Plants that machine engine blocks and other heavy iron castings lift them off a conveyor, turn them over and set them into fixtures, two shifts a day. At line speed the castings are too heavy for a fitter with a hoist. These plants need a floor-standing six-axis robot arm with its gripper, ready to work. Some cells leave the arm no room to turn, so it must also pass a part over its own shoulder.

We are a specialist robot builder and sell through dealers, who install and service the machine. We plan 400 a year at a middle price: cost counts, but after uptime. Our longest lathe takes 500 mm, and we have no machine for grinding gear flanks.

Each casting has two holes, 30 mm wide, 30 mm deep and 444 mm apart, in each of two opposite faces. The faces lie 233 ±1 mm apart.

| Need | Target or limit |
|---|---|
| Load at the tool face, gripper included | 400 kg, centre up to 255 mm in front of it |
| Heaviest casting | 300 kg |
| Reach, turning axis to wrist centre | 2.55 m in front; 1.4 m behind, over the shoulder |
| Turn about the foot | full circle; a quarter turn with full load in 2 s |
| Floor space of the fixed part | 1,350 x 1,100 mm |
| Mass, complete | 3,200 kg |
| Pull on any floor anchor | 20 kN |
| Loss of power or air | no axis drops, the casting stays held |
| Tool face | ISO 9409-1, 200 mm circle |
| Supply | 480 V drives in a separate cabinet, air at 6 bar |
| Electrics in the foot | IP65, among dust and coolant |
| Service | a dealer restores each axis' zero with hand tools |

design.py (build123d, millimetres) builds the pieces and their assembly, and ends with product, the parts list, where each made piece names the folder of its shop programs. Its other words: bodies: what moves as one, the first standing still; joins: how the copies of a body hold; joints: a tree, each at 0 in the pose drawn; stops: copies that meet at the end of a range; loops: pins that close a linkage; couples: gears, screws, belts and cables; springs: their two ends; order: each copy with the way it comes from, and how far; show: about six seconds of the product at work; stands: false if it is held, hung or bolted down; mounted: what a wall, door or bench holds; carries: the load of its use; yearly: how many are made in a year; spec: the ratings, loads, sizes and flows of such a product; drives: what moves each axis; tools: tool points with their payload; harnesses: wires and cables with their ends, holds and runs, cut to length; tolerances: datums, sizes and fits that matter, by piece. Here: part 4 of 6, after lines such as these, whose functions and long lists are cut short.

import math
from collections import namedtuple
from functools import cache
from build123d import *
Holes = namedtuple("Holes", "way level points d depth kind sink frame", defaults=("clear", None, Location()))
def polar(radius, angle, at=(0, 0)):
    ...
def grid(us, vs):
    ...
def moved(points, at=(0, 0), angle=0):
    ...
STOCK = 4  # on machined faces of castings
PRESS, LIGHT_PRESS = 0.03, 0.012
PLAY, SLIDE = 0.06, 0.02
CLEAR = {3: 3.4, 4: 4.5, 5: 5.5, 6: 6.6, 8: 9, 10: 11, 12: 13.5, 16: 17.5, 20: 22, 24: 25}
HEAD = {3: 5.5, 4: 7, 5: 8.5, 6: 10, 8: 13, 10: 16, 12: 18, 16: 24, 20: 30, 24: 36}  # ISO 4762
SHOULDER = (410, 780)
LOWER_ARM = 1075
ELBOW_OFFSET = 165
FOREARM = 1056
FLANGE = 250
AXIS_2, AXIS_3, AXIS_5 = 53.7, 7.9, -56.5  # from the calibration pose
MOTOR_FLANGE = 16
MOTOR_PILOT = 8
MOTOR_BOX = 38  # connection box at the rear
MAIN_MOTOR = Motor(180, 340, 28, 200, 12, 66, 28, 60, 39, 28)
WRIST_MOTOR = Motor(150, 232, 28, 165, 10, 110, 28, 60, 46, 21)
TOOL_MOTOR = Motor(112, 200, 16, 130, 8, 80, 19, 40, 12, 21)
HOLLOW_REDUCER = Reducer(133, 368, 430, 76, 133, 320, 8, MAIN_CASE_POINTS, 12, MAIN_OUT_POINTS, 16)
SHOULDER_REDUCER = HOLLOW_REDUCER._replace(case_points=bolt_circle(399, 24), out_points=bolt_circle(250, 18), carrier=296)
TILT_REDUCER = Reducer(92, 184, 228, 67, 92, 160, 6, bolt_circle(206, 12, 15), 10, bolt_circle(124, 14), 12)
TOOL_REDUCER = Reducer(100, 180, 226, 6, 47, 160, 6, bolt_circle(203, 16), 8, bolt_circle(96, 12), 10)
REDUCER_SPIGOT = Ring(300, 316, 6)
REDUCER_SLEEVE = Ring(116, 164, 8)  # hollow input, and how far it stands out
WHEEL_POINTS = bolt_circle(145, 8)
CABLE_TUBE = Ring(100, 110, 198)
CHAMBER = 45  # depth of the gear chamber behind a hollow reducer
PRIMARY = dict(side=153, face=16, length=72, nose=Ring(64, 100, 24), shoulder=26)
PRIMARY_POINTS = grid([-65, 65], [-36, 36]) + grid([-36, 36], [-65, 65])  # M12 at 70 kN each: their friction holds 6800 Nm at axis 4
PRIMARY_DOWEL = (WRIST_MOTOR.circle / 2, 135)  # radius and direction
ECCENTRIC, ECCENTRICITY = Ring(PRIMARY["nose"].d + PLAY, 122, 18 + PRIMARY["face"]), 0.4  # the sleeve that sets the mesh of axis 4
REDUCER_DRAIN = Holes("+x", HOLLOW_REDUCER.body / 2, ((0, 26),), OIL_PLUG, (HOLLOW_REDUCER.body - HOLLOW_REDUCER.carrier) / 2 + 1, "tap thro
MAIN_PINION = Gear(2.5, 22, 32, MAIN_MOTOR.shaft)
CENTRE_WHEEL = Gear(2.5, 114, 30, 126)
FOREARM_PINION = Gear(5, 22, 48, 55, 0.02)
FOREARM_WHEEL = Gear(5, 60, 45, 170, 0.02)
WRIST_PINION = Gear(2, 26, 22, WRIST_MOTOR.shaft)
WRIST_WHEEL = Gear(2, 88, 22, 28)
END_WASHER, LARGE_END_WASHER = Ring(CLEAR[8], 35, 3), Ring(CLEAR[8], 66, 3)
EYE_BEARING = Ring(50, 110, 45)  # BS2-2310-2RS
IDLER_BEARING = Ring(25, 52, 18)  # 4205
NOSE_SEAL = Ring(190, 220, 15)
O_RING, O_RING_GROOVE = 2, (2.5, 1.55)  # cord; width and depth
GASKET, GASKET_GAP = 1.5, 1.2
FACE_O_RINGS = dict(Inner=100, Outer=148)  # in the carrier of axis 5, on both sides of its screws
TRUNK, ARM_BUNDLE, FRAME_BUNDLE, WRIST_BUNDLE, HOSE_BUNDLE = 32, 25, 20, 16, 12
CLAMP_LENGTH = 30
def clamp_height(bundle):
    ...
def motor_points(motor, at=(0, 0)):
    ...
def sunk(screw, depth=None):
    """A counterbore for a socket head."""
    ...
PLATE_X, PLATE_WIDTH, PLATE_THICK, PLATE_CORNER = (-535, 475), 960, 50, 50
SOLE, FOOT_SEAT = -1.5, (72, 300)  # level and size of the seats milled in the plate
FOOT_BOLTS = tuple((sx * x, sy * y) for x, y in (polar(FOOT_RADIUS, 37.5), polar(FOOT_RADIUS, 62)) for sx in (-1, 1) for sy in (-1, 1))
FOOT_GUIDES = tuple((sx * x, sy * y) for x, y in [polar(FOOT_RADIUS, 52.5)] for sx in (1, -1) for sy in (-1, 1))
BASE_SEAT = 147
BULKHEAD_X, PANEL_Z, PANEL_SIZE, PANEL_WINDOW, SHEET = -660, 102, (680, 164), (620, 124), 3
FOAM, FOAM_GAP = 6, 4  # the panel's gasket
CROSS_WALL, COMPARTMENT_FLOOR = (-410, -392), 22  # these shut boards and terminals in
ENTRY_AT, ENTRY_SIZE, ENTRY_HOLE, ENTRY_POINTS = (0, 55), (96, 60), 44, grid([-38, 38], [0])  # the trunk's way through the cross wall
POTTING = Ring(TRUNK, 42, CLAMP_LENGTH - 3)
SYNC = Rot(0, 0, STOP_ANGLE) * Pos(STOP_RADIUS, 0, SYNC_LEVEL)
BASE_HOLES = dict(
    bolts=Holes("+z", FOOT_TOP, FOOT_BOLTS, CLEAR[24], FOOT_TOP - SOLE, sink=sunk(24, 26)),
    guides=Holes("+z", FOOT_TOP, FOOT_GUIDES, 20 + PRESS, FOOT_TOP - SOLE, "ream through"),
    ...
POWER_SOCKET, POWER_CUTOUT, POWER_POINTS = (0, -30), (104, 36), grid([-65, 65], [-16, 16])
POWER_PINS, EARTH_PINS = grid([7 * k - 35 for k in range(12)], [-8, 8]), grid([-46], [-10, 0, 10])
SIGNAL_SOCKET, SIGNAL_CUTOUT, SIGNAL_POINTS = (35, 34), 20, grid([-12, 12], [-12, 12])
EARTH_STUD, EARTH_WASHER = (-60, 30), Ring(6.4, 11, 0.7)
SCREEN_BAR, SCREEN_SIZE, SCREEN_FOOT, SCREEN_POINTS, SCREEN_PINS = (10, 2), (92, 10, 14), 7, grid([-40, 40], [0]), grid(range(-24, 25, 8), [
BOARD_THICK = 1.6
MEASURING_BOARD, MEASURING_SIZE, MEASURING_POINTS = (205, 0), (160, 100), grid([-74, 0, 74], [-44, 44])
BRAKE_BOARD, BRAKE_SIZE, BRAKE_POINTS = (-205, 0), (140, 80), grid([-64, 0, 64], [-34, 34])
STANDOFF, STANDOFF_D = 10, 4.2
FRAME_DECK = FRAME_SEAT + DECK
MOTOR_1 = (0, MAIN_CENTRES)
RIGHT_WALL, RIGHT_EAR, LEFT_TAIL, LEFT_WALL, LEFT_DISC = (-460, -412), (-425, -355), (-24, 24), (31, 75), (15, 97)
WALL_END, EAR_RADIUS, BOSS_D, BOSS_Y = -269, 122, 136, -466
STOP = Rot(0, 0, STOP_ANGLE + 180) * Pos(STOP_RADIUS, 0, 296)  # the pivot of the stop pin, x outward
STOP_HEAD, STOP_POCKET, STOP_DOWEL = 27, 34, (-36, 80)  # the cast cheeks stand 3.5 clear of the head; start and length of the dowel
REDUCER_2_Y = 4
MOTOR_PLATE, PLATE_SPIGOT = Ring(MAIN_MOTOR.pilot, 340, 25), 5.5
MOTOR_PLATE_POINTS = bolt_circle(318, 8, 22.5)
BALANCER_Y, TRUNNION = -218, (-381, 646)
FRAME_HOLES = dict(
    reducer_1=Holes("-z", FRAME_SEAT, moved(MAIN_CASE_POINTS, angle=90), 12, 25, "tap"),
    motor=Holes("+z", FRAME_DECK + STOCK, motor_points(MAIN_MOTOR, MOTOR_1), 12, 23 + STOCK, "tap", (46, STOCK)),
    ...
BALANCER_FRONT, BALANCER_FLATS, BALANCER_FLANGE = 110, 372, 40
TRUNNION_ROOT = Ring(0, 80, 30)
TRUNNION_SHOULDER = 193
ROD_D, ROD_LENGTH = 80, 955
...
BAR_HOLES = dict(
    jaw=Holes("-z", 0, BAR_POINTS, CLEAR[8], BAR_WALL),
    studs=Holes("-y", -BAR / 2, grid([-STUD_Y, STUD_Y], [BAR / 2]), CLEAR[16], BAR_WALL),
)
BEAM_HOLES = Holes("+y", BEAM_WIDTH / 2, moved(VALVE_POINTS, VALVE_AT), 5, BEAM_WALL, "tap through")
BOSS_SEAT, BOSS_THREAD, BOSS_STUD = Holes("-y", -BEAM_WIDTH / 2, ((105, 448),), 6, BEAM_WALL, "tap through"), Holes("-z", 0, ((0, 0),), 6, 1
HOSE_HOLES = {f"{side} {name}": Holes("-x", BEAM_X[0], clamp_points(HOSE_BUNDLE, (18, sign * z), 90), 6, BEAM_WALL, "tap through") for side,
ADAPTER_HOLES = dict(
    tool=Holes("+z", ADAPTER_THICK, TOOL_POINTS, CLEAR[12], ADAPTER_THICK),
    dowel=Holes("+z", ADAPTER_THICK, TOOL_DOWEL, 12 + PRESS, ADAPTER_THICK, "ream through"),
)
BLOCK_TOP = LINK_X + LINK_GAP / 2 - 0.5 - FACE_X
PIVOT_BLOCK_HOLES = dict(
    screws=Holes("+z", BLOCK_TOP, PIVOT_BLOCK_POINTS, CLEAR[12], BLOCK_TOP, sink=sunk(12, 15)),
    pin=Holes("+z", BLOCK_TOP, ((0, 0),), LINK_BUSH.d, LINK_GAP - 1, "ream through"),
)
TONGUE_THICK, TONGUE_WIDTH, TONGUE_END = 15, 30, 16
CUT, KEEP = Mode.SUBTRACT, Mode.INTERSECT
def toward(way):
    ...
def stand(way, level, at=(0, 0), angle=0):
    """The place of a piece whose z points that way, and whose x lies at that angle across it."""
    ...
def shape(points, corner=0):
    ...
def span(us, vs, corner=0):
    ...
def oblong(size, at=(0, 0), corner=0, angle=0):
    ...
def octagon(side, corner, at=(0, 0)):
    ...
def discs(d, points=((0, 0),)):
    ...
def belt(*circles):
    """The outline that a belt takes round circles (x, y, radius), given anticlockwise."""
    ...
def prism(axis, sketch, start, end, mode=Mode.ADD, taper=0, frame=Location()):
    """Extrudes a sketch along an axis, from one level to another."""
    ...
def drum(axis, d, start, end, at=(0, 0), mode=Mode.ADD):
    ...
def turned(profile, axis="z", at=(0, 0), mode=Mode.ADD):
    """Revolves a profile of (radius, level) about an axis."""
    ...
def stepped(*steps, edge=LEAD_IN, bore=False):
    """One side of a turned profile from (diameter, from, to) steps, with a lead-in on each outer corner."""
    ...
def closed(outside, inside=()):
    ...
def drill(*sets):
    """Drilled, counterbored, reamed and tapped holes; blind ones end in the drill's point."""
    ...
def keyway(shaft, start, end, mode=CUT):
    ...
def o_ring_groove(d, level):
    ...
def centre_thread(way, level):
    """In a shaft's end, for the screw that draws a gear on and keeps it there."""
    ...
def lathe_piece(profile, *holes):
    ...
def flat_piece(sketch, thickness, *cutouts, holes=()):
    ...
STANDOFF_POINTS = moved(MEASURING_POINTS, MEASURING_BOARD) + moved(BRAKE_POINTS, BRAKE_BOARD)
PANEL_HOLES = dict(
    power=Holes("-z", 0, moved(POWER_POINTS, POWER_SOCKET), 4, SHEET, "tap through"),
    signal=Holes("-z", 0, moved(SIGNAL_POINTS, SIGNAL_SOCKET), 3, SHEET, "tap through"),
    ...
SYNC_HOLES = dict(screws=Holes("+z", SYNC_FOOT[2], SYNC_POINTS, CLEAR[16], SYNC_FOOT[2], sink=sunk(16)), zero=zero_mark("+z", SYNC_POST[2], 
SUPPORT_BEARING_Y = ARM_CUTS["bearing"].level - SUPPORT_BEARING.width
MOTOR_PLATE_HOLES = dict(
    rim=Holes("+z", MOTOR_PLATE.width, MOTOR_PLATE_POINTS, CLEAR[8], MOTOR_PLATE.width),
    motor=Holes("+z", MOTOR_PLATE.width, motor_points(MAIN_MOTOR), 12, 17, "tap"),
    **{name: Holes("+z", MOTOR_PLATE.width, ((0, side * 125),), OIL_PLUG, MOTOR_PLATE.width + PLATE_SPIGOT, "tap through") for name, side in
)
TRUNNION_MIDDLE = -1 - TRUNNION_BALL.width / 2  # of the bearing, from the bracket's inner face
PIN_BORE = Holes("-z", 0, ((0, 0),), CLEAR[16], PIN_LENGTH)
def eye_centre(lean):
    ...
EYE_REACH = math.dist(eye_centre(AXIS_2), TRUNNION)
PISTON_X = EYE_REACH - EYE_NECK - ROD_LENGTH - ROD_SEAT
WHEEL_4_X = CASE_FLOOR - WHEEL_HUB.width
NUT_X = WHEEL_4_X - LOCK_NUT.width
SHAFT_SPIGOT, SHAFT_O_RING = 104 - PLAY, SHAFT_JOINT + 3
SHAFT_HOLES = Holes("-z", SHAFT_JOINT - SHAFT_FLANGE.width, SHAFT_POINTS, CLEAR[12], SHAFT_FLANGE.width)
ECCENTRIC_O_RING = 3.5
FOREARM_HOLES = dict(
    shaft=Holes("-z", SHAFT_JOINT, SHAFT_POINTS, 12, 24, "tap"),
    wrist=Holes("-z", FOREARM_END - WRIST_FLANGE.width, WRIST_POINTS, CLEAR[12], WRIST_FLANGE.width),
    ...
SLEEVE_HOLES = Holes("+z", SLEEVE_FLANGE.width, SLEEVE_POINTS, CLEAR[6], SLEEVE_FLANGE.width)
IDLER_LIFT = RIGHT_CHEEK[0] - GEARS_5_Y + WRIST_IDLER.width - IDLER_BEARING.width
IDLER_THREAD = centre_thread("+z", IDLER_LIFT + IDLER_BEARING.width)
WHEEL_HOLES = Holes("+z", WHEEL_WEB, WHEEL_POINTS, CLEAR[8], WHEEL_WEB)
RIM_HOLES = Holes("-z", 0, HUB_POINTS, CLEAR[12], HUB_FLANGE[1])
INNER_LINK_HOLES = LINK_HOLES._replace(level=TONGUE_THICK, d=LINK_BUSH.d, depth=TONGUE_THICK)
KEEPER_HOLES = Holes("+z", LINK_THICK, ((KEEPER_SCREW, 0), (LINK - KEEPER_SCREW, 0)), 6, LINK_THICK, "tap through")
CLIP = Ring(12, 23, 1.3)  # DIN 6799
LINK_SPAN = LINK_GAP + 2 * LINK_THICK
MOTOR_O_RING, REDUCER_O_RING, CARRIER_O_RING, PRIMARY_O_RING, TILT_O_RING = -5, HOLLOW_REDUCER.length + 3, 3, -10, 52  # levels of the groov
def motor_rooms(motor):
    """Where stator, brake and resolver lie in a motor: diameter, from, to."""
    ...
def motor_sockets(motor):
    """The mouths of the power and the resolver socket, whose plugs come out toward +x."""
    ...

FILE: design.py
def motor_housing(motor):
    rooms = motor_rooms(motor)
    with BuildPart() as housing:
        prism("z", octagon(motor.side, motor.corner), MOTOR_FLANGE, motor.length)
        prism("z", discs(HEAD[motor.screw] + 18, motor_points(motor)), MOTOR_FLANGE, motor.length, CUT)
        prism("z", oblong((motor.side,) * 2, corner=motor.side / 7), 0, MOTOR_FLANGE)
        turned(closed(stepped((motor.pilot, -MOTOR_PILOT, 2))))
        o_ring_groove(motor.pilot, MOTOR_O_RING)
        prism("z", discs(CLEAR[motor.screw], motor_points(motor)), 0, MOTOR_FLANGE, CUT)
        drum("z", motor.shaft + 8 + PLAY, -MOTOR_PILOT, rooms["resolver"][2] + 1, mode=CUT)
        for room in rooms.values():
            drum("z", *room, mode=CUT)
        if motor is WRIST_MOTOR:
            for at in grid([-38, 38], [-motor.side / 2, motor.side / 2]) + grid([-motor.side / 2, motor.side / 2], [-38, 38]):
                prism("z", oblong((6, 6), at), 44, motor.length, CUT)
        if motor is not TOOL_MOTOR:
            prism("z", span((12 - motor.side / 2, motor.side), (-0.28 * motor.side, 0.28 * motor.side)), motor.length - MOTOR_BOX, motor.length, CUT)
        for x, y, z in motor_sockets(motor):
            drum("x", motor.plug - 2, x - (8 if motor is TOOL_MOTOR else 24), x, (y, z))
    return housing.part


def motor_insert(motor, name):
    d, start, end = motor_rooms(motor)[name]
    bore = 0.45 * motor.side + 1 if name == "stator" else motor.shaft + 9
    return lathe_piece((stepped((d, start, end)), stepped((bore, start, end), bore=True)))


def rotor_holes(motor):
    return () if motor is TOOL_MOTOR else (centre_thread("-z", -motor.shaft_length),)


def motor_rotor(motor):
    rooms = motor_rooms(motor)
    seat = -motor.collar
    _, start, end = rooms["stator"]
    with BuildPart() as rotor:
        turned(closed(stepped((motor.shaft, -motor.shaft_length, seat), (motor.shaft + 8, seat, start + 0.1), (0.45 * motor.side, start + 0.1, end - 0.1), (motor.shaft + 8, end - 0.1, rooms["resolver"][2]))))
        keyway(motor.shaft, 2 - motor.shaft_length, seat - 1, Mode.ADD)
        drill(*rotor_holes(motor))
    return rotor.part


def carrier_length(reducer):
    return reducer.length - {HOLLOW_REDUCER: 10, SHOULDER_REDUCER: 6, TILT_REDUCER: 2, TOOL_REDUCER: 24}[reducer]

def carrier_profile(reducer, gap=0.0):
    r, length = reducer.carrier / 2 + gap, carrier_length(reducer)
    return (r - 1, -gap), (r, 1), (r, 0.35 * length + gap), (r - 6, 0.35 * length + gap), (r - 6, 0.65 * length - gap), (r, 0.65 * length - gap), (r, length + gap)


def eccentric(reducer, gap=0.0):
    d, start = (140, 30) if reducer is HOLLOW_REDUCER else (50, 14)
    return (d + 2 * gap, start - gap, 40 - gap), (d + 16 + 2 * gap, 40 - gap, 56 + gap), (d + 2 * gap, 56 + gap, carrier_length(reducer) + 1)


def reducer_holes(reducer):
    """Holes of the case and of the output. The tapped ones are listed as threads."""
    from_output = reducer in (HOLLOW_REDUCER, TOOL_REDUCER)
    way, level = ("-z", reducer.flange_from) if from_output else ("+z", reducer.flange_to)
    case = [Holes(way, level, reducer.case_points, CLEAR[reducer.case_screw], reducer.flange_to - reducer.flange_from, sink=sunk(reducer.case_screw))]
    if reducer is HOLLOW_REDUCER:
        case.append(REDUCER_DRAIN)
    if reducer is SHOULDER_REDUCER:
        case.append(Holes("+z", reducer.length, MOTOR_PLATE_POINTS, 8, 18, "tap"))
    if reducer is TOOL_REDUCER:
        case.append(Holes("+z", reducer.length, motor_points(TOOL_MOTOR), 8, 16, "tap"))
    length, d = carrier_length(reducer), reducer.out_screw
    output = Holes("-z", 0, reducer.out_points, d, 2 * d, "tap") if from_output else Holes("+z", length, reducer.out_points, CLEAR[d], length, sink=sunk(d, 22 if d == 16 else 13))
    return case, output


def reducer_case(reducer):
    steps = [(reducer.body, reducer.proud, reducer.flange_from), (reducer.flange, reducer.flange_from, reducer.flange_to), (reducer.body, reducer.flange_to, reducer.length)]
    if reducer is HOLLOW_REDUCER:
        steps.append((REDUCER_SPIGOT.d, reducer.length, reducer.length + REDUCER_SPIGOT.width))
    mouth = {HOLLOW_REDUCER: REDUCER_SPIGOT.bore, TOOL_REDUCER: TOOL_MOTOR.pilot + PLAY}.get(reducer, reducer.carrier + PLAY)
    with BuildPart() as case:
        turned(closed(stepped(*(step for step in steps if step[2] > step[1]))))
        turned(closed(carrier_profile(reducer, PLAY / 2)), mode=CUT)
        drum("z", mouth, carrier_length(reducer) - 1, reducer.length + 10, mode=CUT)
        if reducer is HOLLOW_REDUCER:
            o_ring_groove(REDUCER_SPIGOT.d, REDUCER_O_RING)
        if reducer is TILT_REDUCER:
            o_ring_groove(reducer.body, TILT_O_RING)
        drill(*reducer_holes(reducer)[0])
    return case.part


def reducer_output(reducer):
    with BuildPart() as carrier:
        turned(closed(carrier_profile(reducer)))
        turned(closed(stepped(*eccentric(reducer, PLAY / 2), edge=0.2)), mode=CUT)
        if reducer is HOLLOW_REDUCER:
            drum("z", CABLE_TUBE.d - PRESS, 0, 40, mode=CUT)
        if reducer is SHOULDER_REDUCER:
            o_ring_groove(reducer.carrier, CARRIER_O_RING)
        if reducer is TILT_REDUCER:
            width, depth = O_RING_GROOVE
            for d in FACE_O_RINGS.values():
                prism("z", discs(d + width) - discs(d - width), 0, depth, CUT)
        drill(reducer_holes(reducer)[1])
    return carrier.part


WHEEL_LEVEL = HOLLOW_REDUCER.length + REDUCER_SLEEVE.width
SLEEVE_THREADS = Holes("+z", WHEEL_LEVEL, WHEEL_POINTS, 8, 17, "tap through")
TILT_THREAD = centre_thread("+z", REDUCER_5_Y - GEARS_5_Y + WRIST_WHEEL.width)
PRIMARY_THREAD = centre_thread("-z", -PRIMARY["shoulder"] - FOREARM_PINION.width)
PRIMARY_HOLES = dict(
    seat=Holes("+z", PRIMARY["length"], PRIMARY_POINTS, CLEAR[12], PRIMARY["length"] - PRIMARY["face"], sink=sunk(12)),
    motor=Holes("+z", PRIMARY["length"], motor_points(WRIST_MOTOR), WRIST_MOTOR.screw, 17, "tap"),
)


def reducer_input(reducer):
    end = carrier_length(reducer) + 1
    with BuildPart() as shaft:
        if reducer is HOLLOW_REDUCER:
            turned(closed(stepped(*eccentric(reducer), (REDUCER_SLEEVE.d, end, WHEEL_LEVEL), (CENTRE_WHEEL.bore, WHEEL_LEVEL, WHEEL_LEVEL + 12))))
            drum("z", REDUCER_SLEEVE.bore, 0, 200, mode=CUT)
            drill(SLEEVE_THREADS)
        elif reducer is TILT_REDUCER:
            seat = REDUCER_5_Y - GEARS_5_Y
            turned(closed(stepped(*eccentric(reducer), (40, end, seat), (WRIST_WHEEL.bore, seat, seat + WRIST_WHEEL.width))))
            keyway(WRIST_WHEEL.bore, seat + 1, seat + WRIST_WHEEL.width - 2, Mode.ADD)
            drill(TILT_THREAD)
        else:
            turned(closed(stepped(*eccentric(reducer))))
            motor, flange = (TOOL_MOTOR, reducer.length) if reducer is TOOL_REDUCER else (MAIN_MOTOR, reducer.length + MOTOR_PLATE.width)
            keyed_bore(motor, flange)
    return shaft.part


def keyed_bore(motor, flange):
    """The motor's shaft slides in, and drives by its key."""
    tip = flange - motor.shaft_length
    drum("z", motor.shaft + PLAY / 2, tip - 1, flange, mode=CUT)
    keyway(motor.shaft, tip - 1, flange)
    drum("z", motor.shaft + 9, flange - motor.collar - 1, flange, mode=CUT)


def primary_shafts(gap=0.0):
    """Output and input of the primary reducer of axis 4."""
    nose = PRIMARY["nose"]
    return (((nose.bore + 2 * gap, -PRIMARY["shoulder"], -14 - gap), (84 + 2 * gap, -14 - gap, 1 + gap)), ((50 + 2 * gap, 2 - 33 * gap, 14 - gap), (70 + 2 * gap, 14 - gap, 44 + gap)))


def primary_case():
    nose, face, length, (radius, angle) = PRIMARY["nose"], PRIMARY["face"], PRIMARY["length"], PRIMARY_DOWEL
    with BuildPart() as case:
        prism("z", octagon(PRIMARY["side"], 10), face, length)
        turned(closed(stepped((nose.d, -nose.width, face + 2))))
        prism("z", belt(*((*polar(radius + side, angle), (10 + PRESS) / 2) for side in (-1, 1))), face, face + 11, CUT)  # the dowel's slot, which follows the sleeve's throw
        o_ring_groove(nose.d, PRIMARY_O_RING)
        for steps in primary_shafts(PLAY / 2):
            turned(closed(stepped(*steps, edge=0.2)), mode=CUT)
        drum("z", 48, 0, length, mode=CUT)
        drum("z", WRIST_MOTOR.pilot + PLAY, length - MOTOR_PILOT - 1, length, mode=CUT)
        drill(*PRIMARY_HOLES.values())
    return case.part


def primary_output():
    tip = -PRIMARY["shoulder"] - FOREARM_PINION.width
    with BuildPart() as shaft:
        turned(closed(stepped((FOREARM_PINION.bore, tip, -PRIMARY["shoulder"]), *primary_shafts()[0])))
        keyway(FOREARM_PINION.bore, tip + 2, -PRIMARY["shoulder"] - 1, Mode.ADD)
        drill(PRIMARY_THREAD)
    return shaft.part


def primary_input():
    with BuildPart() as shaft:
        turned(closed(stepped(*primary_shafts()[1])))
        keyed_bore(WRIST_MOTOR, PRIMARY["length"])
    return shaft.part


SOCKET_DEPTH = 18


def power_socket():
    with BuildPart() as socket:
        prism("z", oblong((142, 44), corner=5), 0, 5)
        prism("z", oblong((116, 42), corner=5), 5, 28)
        prism("z", oblong((106, 34), corner=3), 12, 28, CUT)
        prism("z", discs(2.5, POWER_PINS), 12, 23)
        prism("z", discs(4, EARTH_PINS), 12, 27)
        prism("z", oblong((POWER_CUTOUT[0] - 1, POWER_CUTOUT[1] - 1), corner=3), -SOCKET_DEPTH, 0)
        prism("z", discs(CLEAR[4], POWER_POINTS), 0, 5, CUT)
    return socket.part


def signal_socket():
    with BuildPart() as socket:
        prism("z", oblong((32, 32), corner=3), 0, 3)
        drum("z", SIGNAL_CUTOUT, -SOCKET_DEPTH, 0)
        drum("z", 23, 3, 20)
        drum("z", 19, 8, 20, mode=CUT)
        prism("z", discs(CLEAR[3], SIGNAL_POINTS), 0, 3, CUT)
    return socket.part


def rail_section(gap=0.0):
    a, h = RAIL_SIZE[0] / 2 + gap, RAIL_SIZE[2] + gap
    side = ((a, 0), (a, 6), (a - 2.5, 8.5), (a - 2.5, 10.5), (a, 13), (a, h))
    return shape((*side, *((-u, v) for u, v in side[::-1])))


RAIL_HOLES = Holes("+z", RAIL_SIZE[2], RAIL_POINTS, 6, RAIL_SIZE[2], sink=sunk(5, 8.5))
CARRIAGE_HOLES = Holes("+z", CARRIAGE_SIZE[2], CARRIAGE_POINTS, 5, 8, "tap")


def profile_rail():
    with BuildPart() as rail:
        prism("y", rail_section(), -RAIL_SIZE[1] / 2, RAIL_SIZE[1] / 2)
        drill(RAIL_HOLES)
    return rail.part


def carriage():
    width, length, height = CARRIAGE_SIZE
    with BuildPart() as block:
        prism("z", oblong((width, length - 28)), 4.5, height)
        prism("z", oblong((width - 2, length)), 5, height - 1)
        prism("y", rail_section(PLAY / 2), -length, length, CUT)
        drill(CARRIAGE_HOLES)
    return block.part


def rod_fork():
    """Its pin lies on z, its thread toward -x."""
    with BuildPart() as fork:
        prism("z", span((-42, 18), (-FORK / 2, FORK / 2), 8), -FORK / 2, FORK / 2)
        drum("x", 26, -FORK_REACH, -40)
        prism("z", span((-FORK, FORK), (-FORK, FORK)), -FORK_SLOT / 2, FORK_SLOT / 2, CUT)
        drum("x", 16, -FORK_REACH, -FORK + 1, mode=CUT)
        drum("z", PIN_D, -FORK, FORK, mode=CUT)
    return fork.part


def knee_at(y):
    return y, PIVOT_Z - math.sqrt(LINK**2 - y**2)


def cylinder_reach(knee):
    return math.dist(knee_at(knee), CYLINDER_PIVOT)


CYLINDER_CAP, AIR_PISTON = 32, 20
FITTING = 18


def piston_middle(knee):
    return CYLINDER_BODY[0] + CYLINDER_CAP + AIR_PISTON / 2 + cylinder_reach(knee) - cylinder_reach(KNEE_OPEN)


# The switch, in a groove underneath, senses the piston within 3 of its middle: it comes on when the knee is half way from centre to its stop, and stays on
SWITCH_SIZE, SWITCH_AT = (28, 7, 4), (round(piston_middle(KNEE_SHUT / 2)) + 3, -17, 6 - CYLINDER_SIDE / 2)


def cylinder_switch():
    return flat_piece(oblong(SWITCH_SIZE, corner=1), SWITCH_SIZE[2])


def cylinder_barrel():
    """From its rear pivot along x, with push-in fittings underneath."""
    rear, front = CYLINDER_BODY
    with BuildPart() as barrel:
        prism("x", oblong((CYLINDER_SIDE - 3,) * 2, corner=10), rear, front)
        for angle in range(0, 360, 90):
            for offset in (-17, 17):
                prism("x", oblong((8, 7), moved(((CYLINDER_SIDE / 2 - 2, offset),), angle=angle)[0], angle=angle), rear, front, CUT)
        for start in (rear, front - 14):
            prism("x", oblong((CYLINDER_SIDE,) * 2, corner=8), start, start + 14)
        for at in grid([-28, 28], [-28, 28]):  # nuts of the tie rods
            for level, out in ((rear, -1), (front, 1)):
                prism("x", discs(14, [at]) - discs(8, [at]), level, level + 3 * out)
                drum("x", 8, level - 5 * out, level, at, CUT)
        drum("x", 62, front, front + 2)
        drum("x", 42, front, front + 4)
        prism("z", span((-16, rear + 10), (-18, 18), 9), -FORK / 2, FORK / 2)
        prism("z", span((-20, 22), (-20, 20)), -FORK_SLOT / 2, FORK_SLOT / 2, CUT)
        drum("z", PIN_D, -FORK, FORK, mode=CUT)
        drum("x", CYLINDER_BORE, rear + CYLINDER_CAP, front - CYLINDER_CAP, mode=CUT)
        drum("x", 28, CYLINDER_PORTS[0] - 4, CYLINDER_PORTS[1] + 4, mode=CUT)
        drum("x", CYLINDER_ROD + PLAY, front - 20, front + 5, mode=CUT)
        for x in CYLINDER_PORTS:
            drum("z", 15, -CYLINDER_SIDE / 2 - FITTING, -CYLINDER_SIDE / 2 + 3, (x, 0))
            drum("z", 5, -CYLINDER_SIDE, 0, (x, 0), CUT)
    return barrel.part


def cylinder_rod():
    """From the knee pin."""
    piston = CYLINDER_BODY[0] + CYLINDER_CAP - cylinder_reach(KNEE_OPEN)
    with BuildPart() as rod:
        turned(closed(stepped((CYLINDER_BORE - PLAY, piston, piston + AIR_PISTON), (CYLINDER_ROD, piston + AIR_PISTON, -FORK_REACH - 9), (16, -FORK_REACH - 9, -FORK - 2))), "x")
    return rod.part


VALVE_PORTS = dict(upper_shut=-44, upper_open=-22, supply=0, lower_open=22, lower_shut=44)
VALVE_MOUTH = -VALVE_SIZE[0] / 2 - 6
VALVE_INPUTS = dict(upper=(-58, 28), lower=(58, 28))


def valve_block():
    """Its ports look toward -x."""
    with BuildPart() as valve:
        prism("z", oblong(VALVE_SIZE, corner=3), 0, VALVE_SIZE[2])
        prism("x", discs(15, grid(VALVE_PORTS.values(), [VALVE_SIZE[2] / 2])), VALVE_MOUTH, 0)
        prism("x", discs(8, VALVE_INPUTS.values()), VALVE_MOUTH, -10)
        drum("y", 12, VALVE_SIZE[1] / 2 - 1, VALVE_SIZE[1] / 2 + 12, (0, VALVE_SIZE[2] / 2))
        prism("z", discs(CLEAR[5], VALVE_POINTS), 0, VALVE_SIZE[2], CUT)
    return valve.part


# ================================================================ where the links stand
def heading(start, end):
    return math.degrees(math.atan2(end[1] - start[1], end[0] - start[0]))


FOOT = Pos(0, 0, PLATE_THICK)
ARM = FOOT * Pos(SHOULDER[0], 0, SHOULDER[1]) * Rot(0, AXIS_2, 0)
ELBOW = ARM * Pos(0, 0, LOWER_ARM) * Rot(0, AXIS_3, 0)
TUBE = ELBOW * stand("+x", 0, AXIS_4)
WRIST = ELBOW * Pos(FOREARM, 0, ELBOW_OFFSET)
TILT = WRIST * Rot(0, AXIS_5, 0)
TOOL = TILT * Pos(FLANGE, 0, 0)
POT_ANGLE = heading(TRUNNION, eye_centre(AXIS_2))
POT = FOOT * Pos(TRUNNION[0], BALANCER_Y, TRUNNION[1]) * Rot(0, -POT_ANGLE, 0)
PANEL = FOOT * stand("+x", BULKHEAD_X - FOAM_GAP - SHEET, (0, PANEL_Z))
ENTRY = FOOT * stand("-x", CROSS_WALL[0], ENTRY_AT)
BASE_EARTH = FOOT * stand("-x", CROSS_WALL[0], BASE_HOLES["earth"].points[0], 180)
VALVE = TOOL * stand("+y", BEAM_WIDTH / 2, VALVE_AT)
ARM_EARTH = ARM * HATCH * stand("+y", -BRIDGE_DEPTH, ARM_HOLES["earth"].points[0], 90)
SIDES = {"upper": TOOL, "lower": TOOL * Rot(180, 0, 0)}


def point(frame, *xyz):
    return [round(v, 4) for v in (frame * Pos(*xyz)).position]


def pointing(frame, way):
    vector = toward(way) if isinstance(way, str) else Vector(way)
    return [round(v, 7) for v in (frame * Pos(vector)).position - frame.position]


# ================================================================ copies, joins and the order of assembly
PLACES, BODIES, JOINS, MOTORS, CLAMPS = {}, {"base": []}, [], {}, {}


def place(name, body, *where):
    """Places copies of a piece on a body, and gives their names."""
    before = len(PLACES.setdefault(name, []))
    PLACES[name] += where
    names = [f"{name}-{before + k + 1}" for k in range(len(where))]
    BODIES.setdefault(body, []).extend(names)
    return names


def put(names, frame=None, way="+z", travel=60):
    return {"put": names, "from": pointing(frame, way), "travel": travel} if frame else {"put": names}


def fit(name, body, where, travel=60, way="+z", **joins):
    """One piece that comes in along an axis of its own; press=copy or weld=copy joins it."""
    names = place(name, body, where)
    JOINS.extend([names[0], other, kind] for kind, other in joins.items())
    return put(names, where, way, travel)


def group(name, steps, frame, way, travel):
    return [{"group": name, "steps": steps}, put(["@" + name], frame, way, travel)]


def screws(body, frame, holes, d, length, lift=None):
    """Socket screws in a set of holes; their heads bear in the counterbores, or lift above the holes' level."""
    lift = -(holes.sink or (0, 0))[1] if lift is None else lift
    where = [frame * holes.frame * stand(holes.way, holes.level, at) * Pos(0, 0, lift) for at in holes.points]
    return put(place(f"Screw M{d}x{length}", body, *where), where[0], "+z", length + 2 - min(lift, 0))


def singly(step):
    """Screws that stand round a neck go in one by one."""
    return [{**step, "put": [name]} for name in step["put"]]


def bearing(name, inner, outer, where, travel=60, way="+z", shaft=None, housing=None):
    rings = place(f"{name} inner", inner, where) + place(f"{name} outer", outer, where)
    JOINS.extend([ring, seat, "press"] for ring, seat in zip(rings, (shaft, housing)) if seat)
    return put(rings, where, way, travel)


def reducer(name, bodies, where, way, travel, output_turn=0, input_turn=0):
    turns = (0, output_turn, input_turn)
    return put([place(f"{name} {part}", body, where * Rot(0, 0, turn))[0] for part, body, turn in zip(("case", "output", "input"), bodies, turns)], where, way, travel)


def end_screw(body, frame, hole, washer="End washer"):
    return [fit(washer, body, frame * stand(hole.way, hole.level), 20), screws(body, frame, hole, 8, 16, END_WASHER.width)]


def motor(axis, name, size, body, where, turn=0, pinion=None, travel=90):
    """A motor gets its O-ring, and its pinion drawn on over the key by the shaft's centre thread, before it goes in."""
    parts = [place(f"{name} {part}", body, where)[0] for part in ("housing", "stator", "brake", "resolver")] + place(f"{name} rotor", f"rotor {axis}", where * Rot(0, 0, turn))
    MOTORS[axis] = dict(housing=parts[0], stator=parts[1], rotor=parts[-1], size=size, frame=where)
    steps = [put(parts), fit(f"{name} O-ring", body, where * Pos(0, 0, MOTOR_O_RING), 80, "-z")]
    if pinion:
        width = (MAIN_PINION if size is MAIN_MOTOR else WRIST_PINION).width
        steps.append(fit(pinion, f"rotor {axis}", where * Rot(0, 0, turn) * Pos(0, 0, -size.collar - width), way="-z", press=parts[-1]))
        steps += end_screw(f"rotor {axis}", where, *rotor_holes(size))
    return group(f"motor {axis}", steps, where, "+z", travel)


def clamp(hold, name, bundle, body, frame, holes):
    """Fitted whole at this step; its top half comes off again while the harness is laid"""
    a, b = holes.points
    where = frame * holes.frame * stand(holes.way, holes.level, ((a[0] + b[0]) / 2, (a[1] + b[1]) / 2), heading(a, b) - 90)
    step = fit(name, body, where, 10)
    CLAMPS[hold] = {"by": step["put"][0], "at": point(where, 0, 0, clamp_height(bundle) / 2), "along": pointing(where, "+x")}
    return [step, screws(body, frame, holes, 6, 5 * round(clamp_height(bundle) / 5) + 10, clamp_height(bundle))]


def oil(body, frame, holes):
    where = [frame * stand(holes.way, holes.level, at) * Pos(0, 0, -(holes.sink or (0, 0))[1]) for at in holes.points]
    return put(place("Oil plug", body, *where), where[0], "+z", 25)


def screwed_in(name, body, frame, holes, lift=0, travel=20):
    return [fit(name, body, frame * holes.frame * stand(holes.way, holes.level, at) * Pos(0, 0, lift), travel) for at in holes.points]


def hollow_drive(axis, name, housing, carried, carrier, where, output_turn):
    """Reducer, cable tube and centre wheel of axis 1 or 3, and the seal round the tube."""
    seal = fit("Tube seal", carried, where * Pos(0, 0, HOLLOW_REDUCER.length + CHAMBER), way="-z", press=housing)
    unit = reducer(name, (carried, carrier, f"wheel {axis}"), where, "+z", 10, output_turn)
    wheel = where * Pos(0, 0, WHEEL_LEVEL)
    steps = [unit, fit("Cable tube", carrier, where, 210, "-z", press=unit["put"][1]), fit("Centre wheel", f"wheel {axis}", wheel, 80), screws(f"wheel {axis}", wheel, WHEEL_HOLES, 8, 30)]
    steps += [fit("Reducer O-ring", carried, where * Pos(0, 0, REDUCER_O_RING), 80), oil(carried, where, REDUCER_DRAIN)]
    return [seal, *group(f"reducer {axis}", steps, where, "-z", 160), screws(carried, where, reducer_holes(HOLLOW_REDUCER)[0][0], 12, 65)]


def mesh(gear):
    """The turn that brings a gap to where a tooth was."""
    return 180 / gear.teeth


def panel_steps():
    steps = [put(place("Connector panel", "base", PANEL))]
    standoffs = place("Standoff", "base", *(PANEL * Pos(*at) for at in STANDOFF_POINTS))
    JOINS.extend([name, "Connector panel-1", "press"] for name in standoffs)
    return steps + [
        put(standoffs, PANEL, "-z", 15),
        fit("Button membrane", "base", PANEL * Pos(0, 0, -GASKET), 20, "-z"),
        fit("Button guard", "base", PANEL * Pos(0, 0, -GASKET_GAP - SHEET), 20, "-z"),
        screws("base", PANEL, PANEL_HOLES["guard"], 3, 8, GASKET_GAP + SHEET),
        fit("Power socket", "base", PANEL * stand("-z", 0, POWER_SOCKET), 25),
        screws("base", PANEL, PANEL_HOLES["power"], 4, 10, 5),
        fit("Signal socket", "base", PANEL * stand("-z", 0, SIGNAL_SOCKET), 25),
        screws("base", PANEL, PANEL_HOLES["signal"], 3, 8, 3),
        fit("Screen bar", "base", PANEL * Pos(*SCREEN_BAR, SHEET), 25),
        screws("base", PANEL, PANEL_HOLES["screens"], 4, 10, SCREEN_FOOT),
        fit("Measuring board", "base", PANEL * Pos(*MEASURING_BOARD, STANDOFF), 30),
        fit("Brake board", "base", PANEL * Pos(*BRAKE_BOARD, STANDOFF), 30),
        screws("base", PANEL, Holes("+z", STANDOFF + BOARD_THICK, STANDOFF_POINTS, 3, 0), 3, 8),
        screws("base", PANEL, PANEL_HOLES["earth"], 6, 20),
        fit("Earth washer", "base", PANEL * Pos(*EARTH_STUD, SHEET), 25),
        fit("Earth nut", "base", PANEL * Pos(*EARTH_STUD, SHEET + EARTH_WASHER.width), 25),
    ]


def frame_steps():
    where = FOOT * stand("+z", BASE_SEAT, angle=90)
    return [
        put(place("Frame", "frame", FOOT)),
        fit("Stop pin", "stop pin", FOOT * STOP, 70, "-z"),
        fit("Stop dowel", "frame", FOOT * STOP * stand("+x", STOP_DOWEL[0]), 100, press="Frame-1"),
        *hollow_drive(1, "Base reducer", "Frame-1", "frame", "base", where, 90),
        *motor(1, "Main motor", MAIN_MOTOR, "frame", FOOT * stand("+z", FRAME_DECK, MOTOR_1), mesh(MAIN_PINION) - 90, "Main pinion"),
        screws("frame", FOOT, FRAME_HOLES["motor"], 12, 35, MOTOR_FLANGE - STOCK),
        oil("frame", FOOT, FRAME_HOLES["oil"]),
        *clamp("floor", "Arm clamp", ARM_BUNDLE, "frame", FOOT, FRAME_HOLES["floor_clamp"]),
        *clamp("shelf", "Frame clamp", FRAME_BUNDLE, "frame", FOOT, FRAME_HOLES["shelf_clamp"]),
    ]


def balancer_steps():
    """The housing is drawn over the springs in a press; a jack on its closed end then holds them until the eye is pinned and the brackets are on."""
    along = POT * stand("+x", 0)
    cover, piston = along * Pos(0, 0, BALANCER_FRONT), along * Pos(0, 0, PISTON_X)
    rod, eye = piston * Pos(0, 0, ROD_SEAT), POT * stand("-y", 0, (EYE_REACH, 0))
    stud, length = EYE_STUD
    return [
        put(place("Balancer cover", "balancer", cover)),
        *(fit("Guide bush", "balancer", cover * stand("-z", level), 110, press="Balancer cover-1") for level in (BUSH_SEAT.level, BUSH_SEAT.level - BUSH_SEAT.height + GUIDE_BUSH.width)),
        fit("Rod wiper", "balancer", cover * Pos(0, 0, WIPER_SEAT.level), 20, press="Balancer cover-1"),
        *screwed_in("Grease nipple", "balancer", cover, GREASE_THREAD),
        fit("Balancer rod", "rod", rod, 720),
        *(fit(f"{name.title()} spring", "balancer", piston * Pos(0, 0, k * SPRING_STEP), 600, "-z") for k, name in list(enumerate(SPRINGS))[::-1]),
        fit("Piston", "rod", piston, way="-z"),
        screws("rod", rod, ROD_HOLES["piston"], 24, 100, PISTON_THICK),  # 800 Nm, against the rod's flats
        fit("Balancer housing", "balancer", POT, 680, "-x"),
        screws("balancer", cover, COVER_HOLES, 16, 40),
        *(fit("Trunnion pin", "balancer", POT * stand(way, side * (TRUNNION_SHOULDER - TRUNNION_ROOT.width)), press="Balancer housing-1") for way, side in (("-y", -1), ("+y", 1))),
        fit("Eye stud", "rod", rod * Pos(0, 0, ROD_LENGTH + length / 2), 70),
        fit("Rod eye", "rod", eye, way="+x"),  # 900 Nm: 170 kN of preload keep the joint shut
        *screwed_in("Stud set screw", "rod", rod, ROD_HOLES["lock"], stud / 2 + 16 - ROD_FLATS[0] / 2, 30),
        *screwed_in("Stud set screw", "rod", eye, EYE_LOCK, stud / 2 + 16 - EYE_WIDTH / 2, 30),
        bearing("Eye bearing", "arm", "rod", eye * Pos(0, 0, -EYE_BEARING.width / 2), housing="Rod eye-1"),
    ]


def arm_steps():
    spacers = place("Eye spacer", "arm", *(ARM * stand(way, BALANCER_Y + side * EYE_BEARING.width / 2, EYE_PIN) for way, side in (("-y", -1), ("+y", 1))))
    pin = ARM * stand("+y", PIN_Y[0], EYE_PIN)
    return [
        put(place("Lower arm", "arm", ARM)),
        bearing("Support bearing", "frame", "arm", ARM * stand("+y", SUPPORT_BEARING_Y), way="-z", housing="Lower arm-1"),
        *(step for k in range(len(DAMPER_POSTS)) for step in screwed_in("Large damper", "arm", ARM, ARM_HOLES[f"damper {k + 1}"])),
        fit("Earth washer", "arm", ARM_EARTH, 10),
        screws("arm", ARM, ARM_HOLES["earth"], 6, 8, EARTH_WASHER.width),
        *clamp("arm", "Arm clamp", ARM_BUNDLE, "arm", ARM, ARM_HOLES["clamp"]),
        *group("balancer", balancer_steps() + [put(spacers[:1], ARM, "-y", 20), put(spacers[1:], ARM, "+y", 20)], POT, "-x", 220),
        fit("Eye pin", "arm", pin, 200, "-z", press="Lower arm-1"),
        screws("arm", pin, PIN_BORE, 16, 160),
    ]


def shoulder_steps():
    where = FOOT * stand("+y", REDUCER_2_Y, SHOULDER, 180)
    plate = where * Pos(0, 0, SHOULDER_REDUCER.length)
    case_holes, output_holes = reducer_holes(SHOULDER_REDUCER)
    unit = [reducer("Shoulder reducer", ("frame", "arm", "rotor 2"), where, "+z", 10, AXIS_2), fit("Shoulder O-ring", "arm", where * Pos(0, 0, CARRIER_O_RING), 20, "-z")]
    lid = [put(place("Motor plate", "frame", plate)), fit("Shoulder O-ring", "frame", plate * Pos(0, 0, -PLATE_SPIGOT / 2), 20, "-z")]
    steps = [
        *group("reducer 2", unit, where, "+z", 110),
        screws("frame", where, case_holes[0], 12, 65),
        screws("arm", where * Rot(0, 0, AXIS_2), output_holes, 16, 130),
        fit("Support shaft", "frame", FOOT * stand("+y", BOSS_Y, SHOULDER), 170, "-z", press="Frame-1"),
        *group("motor plate", lid, plate, "+z", 60),
        screws("frame", plate, MOTOR_PLATE_HOLES["rim"], 8, 40),
        *(oil("frame", plate, MOTOR_PLATE_HOLES[name]) for name in ("filler", "drain")),
        *motor(2, "Main motor", MAIN_MOTOR, "frame", plate * Pos(0, 0, MOTOR_PLATE.width)),
        screws("frame", plate, MOTOR_PLATE_HOLES["motor"], 12, 30, MOTOR_FLANGE),
    ]
    for side, way, y in (("right", "+y", RIGHT_WALL[1]), ("left", "-y", LEFT_TAIL[0])):
        at = FOOT * stand(way, y, TRUNNION)
        bracket = place("Trunnion bracket", "frame", at)
        steps += group(f"{side} bracket", [put(bracket), bearing("Trunnion bearing", "balancer", "frame", at * Pos(0, 0, TRUNNION_MIDDLE), housing=bracket[0])], at, "-z", 60)
        steps.append(screws("frame", at, BRACKET_HOLES, 16, 100))
    return steps + [fit("End plate", "balancer", POT * stand("-x", BALANCER_HOLES["end"].level)), screws("balancer", POT, BALANCER_HOLES["end"], 12, 16, SHEET)]

def elbow_steps():
    shaft = TUBE * Rot(0, 0, MESH_4 - MESH_4 % 30)
    wheel_turn = MESH_4 % 30 % (360 / FOREARM_WHEEL.teeth)
    primary = ELBOW * stand("+x", CASE_X[1], MOTOR_4, -90)
    pinion_turn = MESH_4 - 90 + mesh(FOREARM_PINION) + wheel_turn * FOREARM_WHEEL.teeth / FOREARM_PINION.teeth
    forearm = [  # the cups of the taper bearings are pressed into the housing first, apart from their cones
        put(place("Forearm", "forearm", TUBE)),
        fit("Nose seal", "elbow", TUBE * Pos(0, 0, NOSE_X - NOSE_SEAL.width - 1), 90, "-z", press="Elbow housing-1"),
        bearing("Nose bearing", "forearm", "elbow", TUBE * Pos(0, 0, NOSE_BEARING_X), 80, "-z", "Forearm-1", "Elbow housing-1"),
        *group("forearm shaft", [put(place("Forearm shaft", "forearm", shaft)), fit("Shaft O-ring", "forearm", shaft * Pos(0, 0, SHAFT_O_RING), 20)], shaft, "-z", 60),
        screws("forearm", shaft, SHAFT_HOLES, 12, 45),
    ]
    unit = [reducer("Primary reducer", ("elbow", "pinion 4", "rotor 4"), primary, "+z", 10, pinion_turn), fit("Primary O-ring", "elbow", primary * Pos(0, 0, PRIMARY_O_RING), 80, "-z")]
    eccentric = ELBOW * stand("+x", CASE_FLOOR, ECCENTRIC_AT, MESH_4 + 90)
    sleeve = [put(place("Eccentric sleeve", "elbow", eccentric)), fit("Eccentric O-ring", "elbow", eccentric * Pos(0, 0, ECCENTRIC_O_RING), 20, "-z")]
    hub = shaft * Pos(0, 0, WHEEL_4_X)
    wheel = [put(place("Wheel hub", "forearm", hub)), fit("Forearm wheel", "forearm", hub, way="-z"), screws("forearm", hub, RIM_HOLES, 12, 40)]
    gearbox = [  # the mesh is set when the lock nut is on; only then are the sleeve's and the reducer's screws tightened
        fit("Primary dowel", "elbow", ELBOW * stand("+x", PLINTH.level - ELBOW_HOLES["dowel"].depth, *ELBOW_HOLES["dowel"].points), 20, press="Elbow housing-1"),
        *group("reducer 4", unit, primary, "+z", 100),
        fit("Forearm pinion", "pinion 4", primary * Rot(0, 0, pinion_turn) * Pos(0, 0, -PRIMARY["shoulder"] - FOREARM_PINION.width), 80, "-z", press="Primary reducer output-1"),
        *end_screw("pinion 4", primary, PRIMARY_THREAD, "Large end washer"),
        *group("wheel 4", wheel, hub, "-z", 110),
        fit("Lock nut", "forearm", shaft * Pos(0, 0, NUT_X), way="-z"),
        *screwed_in("Sleeve set screw", "elbow", ELBOW, ELBOW_HOLES["eccentric"], ECCENTRIC_AT[0] + ECCENTRIC.d / 2 + 25 - ELBOW_HOLES["eccentric"].level, 35),
        screws("elbow", primary, PRIMARY_HOLES["seat"], 12, 60),
        *motor(4, "Wrist motor", WRIST_MOTOR, "elbow", primary * Pos(0, 0, PRIMARY["length"])),
        screws("elbow", primary, PRIMARY_HOLES["motor"], 10, 30, MOTOR_FLANGE),
    ]
    cover = [put(place("Gear cover", "elbow", ELBOW)), fit("Tail seal", "elbow", TUBE * Pos(0, 0, GEAR_COVER_CUTS["seal"].level), press="Gear cover-1")]
    return [
        put(place("Elbow housing", "elbow", ELBOW)),
        *clamp("elbow", "Arm clamp", ARM_BUNDLE, "elbow", ELBOW, ELBOW_HOLES["clamp"]),
        *hollow_drive(3, "Elbow reducer", "Elbow housing-1", "elbow", "arm", ELBOW * stand("+y", REDUCER_3_Y, angle=-90), -AXIS_3),
        *motor(3, "Main motor", MAIN_MOTOR, "elbow", ELBOW * stand("+y", ELBOW_DECK, MOTOR_3, 90), mesh(MAIN_PINION), "Main pinion"),
        screws("elbow", ELBOW, ELBOW_HOLES["motor_3"], 12, 35, MOTOR_FLANGE - STOCK),
        oil("elbow", ELBOW, ELBOW_HOLES["oil_3"]),
        *group("forearm", forearm, TUBE, "+z", 560),
        bearing("Tail bearing", "forearm", "elbow", TUBE * Pos(0, 0, CASE_FLOOR), 140, "-z", housing="Elbow housing-1"),
        *group("eccentric", sleeve, eccentric, "-z", 100),
        *gearbox,
        fit("Gear gasket", "elbow", ELBOW * stand("+x", CASE_X[0] - GASKET), 40, "-z"),
        *group("gear cover", cover, ELBOW, "-x", 40),
        screws("elbow", ELBOW, GEAR_COVER_HOLES["rim"], 6, 25),
        oil("elbow", ELBOW, GEAR_COVER_HOLES["oil"]),
        *clamp("cap", "Wrist clamp", WRIST_BUNDLE, "elbow", ELBOW, GEAR_COVER_HOLES["clamp"]),
    ]


def tilt_steps():
    where = TILT * stand("-x", REDUCER_6_X)
    case_holes, _ = reducer_holes(TOOL_REDUCER)
    drive = [
        reducer("Tool reducer", ("tilt", "tool", "rotor 6"), where, "+z", 10),
        *motor(6, "Tool motor", TOOL_MOTOR, "tilt", where * Pos(0, 0, TOOL_REDUCER.length)),
        screws("tilt", where, case_holes[1], 8, 30, MOTOR_FLANGE),
    ]
    return [
        put(place("Tilt housing", "tilt", TILT)),
        bearing("Tilt bearing", "forearm", "tilt", TILT * stand("+y", TILT_CUTS["bearing"].level), housing="Tilt housing-1"),
        *group("drive 6", drive, TILT, "+x", 270),
        screws("tilt", where, case_holes[0], 8, 45),
    ]


def wrist_steps():
    where = WRIST * stand("-y", REDUCER_5_Y)
    case_holes, output_holes = reducer_holes(TILT_REDUCER)
    sleeve, axle, disc = WRIST * stand("+y", SLEEVE_SEAT), WRIST * stand("-y", RIGHT_CHEEK[0], IDLER), TOOL * stand("+x", 0)
    idler = [put(place("Wrist idler", "idler", WRIST * stand("-y", GEARS_5_Y, IDLER))), bearing("Idler bearing", "forearm", "idler", axle * Pos(0, 0, IDLER_LIFT), shaft="Idler axle-1", housing="Wrist idler-1")]
    idler.append(fit("Idler circlip", "idler", axle * Pos(0, 0, IDLER_LIFT + IDLER_BEARING.width + 0.1), 20))
    cover, carrier = WRIST * stand("-y", RIGHT_CHEEK[0] - GASKET_GAP), where * Rot(0, 0, -AXIS_5)
    unit = [reducer("Tilt reducer", ("forearm", "tilt", "wheel 5"), where, "+z", 10, -AXIS_5, mesh(WRIST_WHEEL)), fit("Tilt O-ring", "forearm", where * Pos(0, 0, TILT_O_RING), 70, "-z")]
    unit += [fit(f"{name} face O-ring", "tilt", where * Pos(0, 0, O_RING_GROOVE[1] - O_RING / 2), 20, "-z") for name in FACE_O_RINGS]
    return [
        put(place("Wrist housing", "forearm", WRIST)),
        oil("forearm", WRIST, WRIST_HOLES["oil"]),
        *screwed_in("Damper", "forearm", WRIST, WRIST_HOLES["dampers"]),
        *group("tilt", tilt_steps(), TILT, "+x", 330),
        *group("reducer 5", unit, where, "+z", 90),
        screws("forearm", where, case_holes[0], 10, 30),
        screws("tilt", carrier, output_holes, 12, 100),  # with thread sealant; their friction holds 9 kNm
        fit("Support sleeve", "forearm", sleeve, 70),
        screws("forearm", sleeve, SLEEVE_HOLES, 6, 20),
        *motor(5, "Wrist motor", WRIST_MOTOR, "forearm", WRIST * stand("+y", MOTOR_5_Y, MOTOR_5, 180), 0, "Wrist pinion", 380),
        screws("forearm", WRIST, WRIST_HOLES["motor"], 10, 30, MOTOR_FLANGE - STOCK),
        fit("Wrist wheel", "wheel 5", WRIST * stand("-y", GEARS_5_Y, angle=mesh(WRIST_WHEEL)), press="Tilt reducer input-1"),
        fit("Idler axle", "forearm", axle, press="Wrist housing-1"),
        *group("idler", idler, axle, "+z", 40),
        *end_screw("wheel 5", where, TILT_THREAD),
        *end_screw("forearm", axle, IDLER_THREAD),
        fit("Oval gasket", "forearm", WRIST * stand("-y", RIGHT_CHEEK[0])),
        fit("Oval cover", "forearm", cover),
        screws("forearm", cover, DOME_HOLES[OVAL], 6, 25),
        fit("Turning disc", "tool", disc),
        screws("tool", disc, DISC_HOLES["reducer"], 10, 25),
        fit("Wrist dowel", "forearm", WRIST * stand("-x", WRIST_REAR + 15, WRIST_DOWEL[0]), 20, press="Wrist housing-1"),
        *clamp("wrist", "Wrist clamp", WRIST_BUNDLE, "forearm", WRIST, WRIST_HOLES["clamp"]),
    ]


def pinned(name, body, frame, at, grip, angle=0, flat=0):
    """A headed pin from the front and its E-clip from the side."""
    where = frame * stand("+x", LINK_X + grip / 2, at, angle)
    return [fit(name, body, where * Rot(0, 0, flat - angle), grip + 10), fit("E-clip", body, where * Pos(0, 0, -grip - 0.18 - CLIP.width), 22, "-x")]


def bushed(name, body, where, *seats):
    """A piece, and the bushes that are pressed into it."""
    piece = place(name, body, where)
    return [put(piece), *(fit("Link bush", body, where * seat, 30, press=piece[0]) for seat in seats)]


def clamp_steps(side, knee_y):
    """One jaw with its rails, knee lever and cylinder. Its right and left-hand stud is turned until the work presses the collars half way in."""
    frame, jaw, links, rod = SIDES[side], f"{side} jaw", f"{side} links", f"{side} rod"
    knee, pivot = knee_at(knee_y), (0, PIVOT_Z)
    jaw_pin = (0, 2 * knee[1] - PIVOT_Z)
    aim = heading(CYLINDER_PIVOT, knee)

    def on(x, at=(0, 0), angle=0):
        return frame * stand("+x", x, at, angle)

    steps = []
    for y in (-RAIL_Y, RAIL_Y):
        steps += [fit("Rail", "tool", on(FACE_X, (y, RAIL_Z)), 20), screws("tool", on(FACE_X, (y, RAIL_Z)), RAIL_HOLES, 5, 20), fit("Carriage", jaw, on(FACE_X, (y, BAR_Z + CARRIAGE_Z)), 170, "-y")]
    plate, bar = on(JAW_X, (0, BAR_Z)), on(BAR_X, (0, BAR_Z))
    fork = on(LINK_X, jaw_pin, 90)
    tube = place("Crossbar", jaw, bar)
    pads = [bar * stand("-y", -BAR / 2, at) for at in BAR_HOLES["studs"].points]
    crossbar = [
        put(tube),
        fit("Nut bar", jaw, bar * Pos(0, 0, BAR_WALL), BAR_LENGTH + 10, "+x", weld=tube[0]),
        *(fit("Bar cap", jaw, bar * stand(way, end * BAR_LENGTH / 2, (0, BAR / 2)), weld=tube[0]) for way, end in (("-x", -1), ("+x", 1))),
        *(fit("Stud pad", jaw, pad, weld=tube[0]) for pad in pads),
    ]
    for k, seat in enumerate((pad * Pos(0, 0, STUD_PAD[2]) for pad in pads), 1):
        sprung = (("Disc springs", jaw), ("Spring collar", f"collar {k}"), ("Spring stud", jaw))
        crossbar += [fit(name, body, seat, 50) for name, body in (sprung if side == "lower" else [("Contact stud", jaw)])]
    slide = [put(place("Jaw plate", jaw, plate)), fit(f"{side.title()} stud", jaw, fork * stand("-x", -FORK - 2 - JAW_STUDS[side.title()]), 140, "-z"), fit("Left-hand jam nut", jaw, fork * stand("+x", -FORK_REACH - 8), 70), fit("Jaw fork", jaw, fork, 70, "+x")]
    slide.append(fit("Jam nut", jaw, plate * stand("-y", JAW_Z[0], JAW_HOLES["stud"].points[0]), 20))
    block, arm, bracket, end = on(FACE_X, pivot), on(BEAM_X[1] - GRIPPER_PLATE), on(BEAM_X[1], CYLINDER_PIVOT), on(LINK_X, knee, aim)
    barrel = on(LINK_X, CYLINDER_PIVOT, aim)
    unit = place("Cylinder barrel", f"{side} barrel", barrel) + place("Cylinder switch", f"{side} barrel", barrel * stand("-z", SWITCH_AT[2], SWITCH_AT[:2])) + place("Cylinder rod", rod, end)
    cylinder = [put(unit), fit("Rod nut", rod, end * stand("+x", -FORK_REACH - 8), 45), fit("Rod fork", rod, end, 40, "+x")]
    down, strut = heading(pivot, knee), on(LINK_X - TONGUE_THICK / 2, jaw_pin, heading(jaw_pin, knee))
    eyes = stand("+z", BLOCK_TOP - LINK_BUSH.width), stand("-z", BLOCK_TOP - PIVOT_BLOCK_HOLES["pin"].depth + LINK_BUSH.width)
    return steps + [
        *group(f"{side} slide", slide, plate, "+z", 30),
        screws(jaw, plate, JAW_HOLES["carriages"], 5, 20),
        *group(f"{side} crossbar", crossbar, bar, "+z", 30),
        screws(jaw, plate, JAW_HOLES["bar"], 8, 50),
        fit("Block dowel", "tool", on(BEAM_X[1], FACE_HOLES["dowel"].points[0]), 20, press=f"Face plate-{list(SIDES).index(side) + 1}"),
        *group(f"{side} block", bushed("Pivot block", "tool", block, *eyes), block, "+z", 60),
        screws("tool", block, PIVOT_BLOCK_HOLES["screws"], 12, 80),
        fit("Cylinder arm", "tool", arm, 20, "-z"),
        fit("Cylinder block", "tool", bracket),
        screws("tool", arm, CYLINDER_ARM_HOLES, 8, 25),
        *group(f"{side} cylinder", cylinder, end, "+x", 45),
        *pinned("Short pin", f"{side} barrel", frame, CYLINDER_PIVOT, FORK, 90),
        *group(f"{side} strut", bushed("Inner link", f"{side} strut", strut, *(Pos(*at) for at in INNER_LINK_HOLES.points)), strut, "-y", 70),
        *pinned("Short pin", jaw, frame, jaw_pin, FORK, -90),
        *(fit("Knee spacer", links, on(x, knee), 40, "+x") for x in (LINK_X - LINK_GAP / 2, LINK_X + FORK / 2 + 0.2)),
        *(fit("Outer link", links, on(x, pivot, down), 60, "+y") for x in (LINK_X - LINK_SPAN / 2, LINK_X + LINK_GAP / 2)),
        *pinned("Long pin", links, frame, pivot, LINK_SPAN, 0, down),
        *pinned("Long pin", links, frame, knee, LINK_SPAN, 180, down + 180),
        *(fit("Pin keeper", links, on(LINK_X + LINK_SPAN / 2, at, angle), 20) for at, angle in ((pivot, down), (knee, down + 180))),
        screws(links, on(LINK_X + LINK_GAP / 2, pivot, down), KEEPER_HOLES, 6, 10, SHEET),
        fit("Stop post", "tool", on(FACE_X, POST), 100),
        fit("Guard post", "tool", on(FACE_X, GUARD_POST), 100),
    ]


def gripper_steps():
    adapter, boss = TOOL * stand("+x", 0), TOOL * stand(BOSS_SEAT.way, BOSS_SEAT.level, *BOSS_SEAT.points)
    return [
        put(place("Beam", "tool", TOOL)),  # MAG fillet welds
        fit("Adapter", "tool", adapter, way="-z", weld="Beam-1"),
        *(fit("Beam cap", "tool", frame * Pos(sum(BEAM_X) / 2, 0, BEAM_LENGTH / 2), weld="Beam-1") for frame in SIDES.values()),
        *(fit("Face plate", "tool", frame * stand("+x", BEAM_X[1]), weld="Beam-1") for frame in SIDES.values()),
        fit("Valve block", "tool", VALVE),
        screws("tool", TOOL, BEAM_HOLES, 5, 45, VALVE_SIZE[2]),
        *(step for hold, holes in HOSE_HOLES.items() for step in clamp(hold, "Hose clamp", HOSE_BUNDLE, "tool", TOOL, holes)),
        *(step for side, knee in zip(SIDES, KNEES) for step in clamp_steps(side, knee)),
        *group("boss", [put(place("Beam boss", "tool", boss)), fit("Boss stud", "tool", boss * Pos(0, 0, 12), 20, "-z")], boss, "+z", 15),  # last, as it covers a screw of the cylinder arm
    ]


def closing_steps():
    """The covers that go on once the harness is in."""
    lid, hatch = ARM * stand("-y", LID_Y, (0, LOWER_ARM)), ARM * HATCH * stand("+y", 0)
    cap, cover = ELBOW * stand("-x", GEAR_COVER_X, AXIS_4, CAP_ENTRY), WRIST * stand("+y", LEFT_CHEEK[1])
    return [
        fit("Arm lid", "arm", lid, 140),
        screws("arm", ARM, ARM_HOLES["lid"], 5, 12, SHEET),
        fit("Arm hatch", "arm", hatch, 20),
        screws("arm", ARM, ARM_HOLES["hatch"], 6, 12, SHEET),
        fit("Cable cap", "elbow", cap, 110),
        screws("elbow", cap, CAP_HOLES, 6, 70),
        fit("Cable cover", "forearm", cover, 70),
        screws("forearm", cover, DOME_HOLES[LEFT_OVAL], 6, 25),
        fit("Forearm hatch", "forearm", TUBE * stand("+x", WINDOW_LEVEL, WINDOW_AT), 20),
        screws("forearm", TUBE, FOREARM_HOLES["window"], 5, 12, 2),
        *group("panel", panel_steps(), PANEL, "-z", 90),
        screws("base", FOOT, BASE_HOLES["panel"], 6, 16, FOAM_GAP + SHEET),
    ]


ROBOT = [
    put(place("Base", "base", FOOT)),
    fit("Sync post", "base", FOOT * SYNC),
    screws("base", FOOT * SYNC, SYNC_HOLES["screws"], 16, 45),
    fit("Panel gasket", "base", PANEL * Pos(0, 0, SHEET), 60, "-z"),
    {"put": place("Base clamp", "base", ENTRY), "path": [[-60, 0, 0], [0, 0, PANEL_Z - ENTRY_AT[1]], [-260, 0, 0]]},  # through the panel's window, as are its screws
    screws("base", FOOT, BASE_HOLES["entry"], 6, 40, CLAMP_LENGTH),
    {"put": fit("Potting", "base", ENTRY * Pos(0, 0, CLAMP_LENGTH - POTTING.width), glue="Base clamp-1")["put"], "in_place": "poured"},  # on the harness maker's bench
    fit("Earth washer", "base", BASE_EARTH, 10),
    screws("base", FOOT, BASE_HOLES["earth"], 6, 8, EARTH_WASHER.width),
    *group("frame", frame_steps(), FOOT, "+z", 100),
    screws("base", FOOT, BASE_HOLES["reducer"], 16, 60),
    *group("lower arm", arm_steps(), FOOT, "+z", 700),
    *shoulder_steps(),
    *group("upper arm", elbow_steps(), ELBOW, "+y", 30),
    screws("arm", ARM, ARM_HOLES["reducer_3"], 16, 60),
    *group("wrist", wrist_steps(), WRIST, "+x", 100),
    *singly(screws("forearm", TUBE, FOREARM_HOLES["wrist"], 12, 50)),
    *closing_steps(),
]
ORDER = [
    put(place("Floor plate", "base", FOOT)),
    *(fit(name, "base", FOOT * Pos(*at, SOLE - 30), press="Floor plate-1") for name, at in zip(("Guide pin", "Diamond pin"), FOOT_GUIDES)),
    *group("robot", ROBOT, FOOT, "+z", 80),
    *({"put": [name], "path": [[0, 0, 190], [0, 2 * y, 0]]} for name, (_, y) in zip(screws("base", FOOT, BASE_HOLES["bolts"], 24, 100)["put"], FOOT_BOLTS)),
    fit("Tool dowel", "tool", TOOL * stand("+x", -15, TOOL_DOWEL[0]), 20, press="Turning disc-1"),
    *group("gripper", gripper_steps(), TOOL, "+x", 20),
    *singly(screws("tool", TOOL * stand("+x", 0), ADAPTER_HOLES["tool"], 12, 35)),
]


# ================================================================ wiring
# The drives, contactors and the two-channel stop circuit are in the cabinet; a stop takes the motors' power and RELEASE away, and the brakes fall in.
# Rails, all from the cabinet and fused there:
#   motor phases  480 V from six drives, power socket pins 1 to 24 with their earths: 15 A for axes 1 to 3 (4 mm2), 6.8 A for 4 and 5 and 4 A for 6 (1 mm2);
#                 at full speed the motors give back 400 to 445 V
#   +24V          24 V 0.5 A, signal socket pin 1: measuring board, which makes 5 V and 3.3 V; on its cell it goes on counting turns
#   BRAKE_24V     24 V 4 A, signal socket pin 5: through the transistors of the enabling button and of an axis' button to one brake; GND is pin 7
#   RELEASE       24 V 6 A, signal socket pin 6: through the brake board's diodes to all six brakes
# Each motor has eight loose torsion cores for 600 V: four from the power socket, and a twisted pair each for brake and thermistor from the brake board.
# Its resolver has two thin screened cables from the measuring board, one for excitation and one for sine and cosine.
# Twist, in degrees a metre of the stretch that lies along the axis, each clamped untwisted in the middle of its range (axis 3 at -55):
#   460 on axis 1, 375 on axis 3 and 355 on axis 4; the resolver cables bear 489 and 542, the cores 819 and more.
# Screens: all are bonded to the ring of the base's bushing, and go on to the screen bar, the resolvers' by way of the measuring board. Bar and sockets
#   sit on bare steel of the earthed panel, so the plugs' metal hoods carry them on to the cabinet.
# The six thermistors lie in series between pins 8 and 9 of the signal socket.
# Earth, by the power socket's leading pins: 25 to the panel, 26 to the base, 27 to the lower arm; frame, elbow, wrist and tilt housing by the earth cores of their motors.
# Boards and terminals lie in the base's sealed compartment. The harness is cast in resin where it leaves that, and in the backshell of each motor plug.
# The leads behind the connector panel have a loop, so that it can be drawn out to change the cell or a board.
# The gripper's valve block gets air, 24 V and its data line from the cell's own dress pack, which is left off
MOTOR_AMPS = {1: 15, 2: 15, 3: 15, 4: 6.8, 5: 6.8, 6: 4}
BRAKE_AMPS = {1: 0.8, 2: 0.8, 3: 0.8, 4: 0.6, 5: 0.6, 6: 0.4}
LINK_PINS = ("+24V", "GND", "DATA_A", "DATA_B", "SCREEN")
BRAKE_SUPPLY_PINS = ("BRAKE_24V", "RELEASE", "GND", "PTC0", None, None, None, "PTC6")
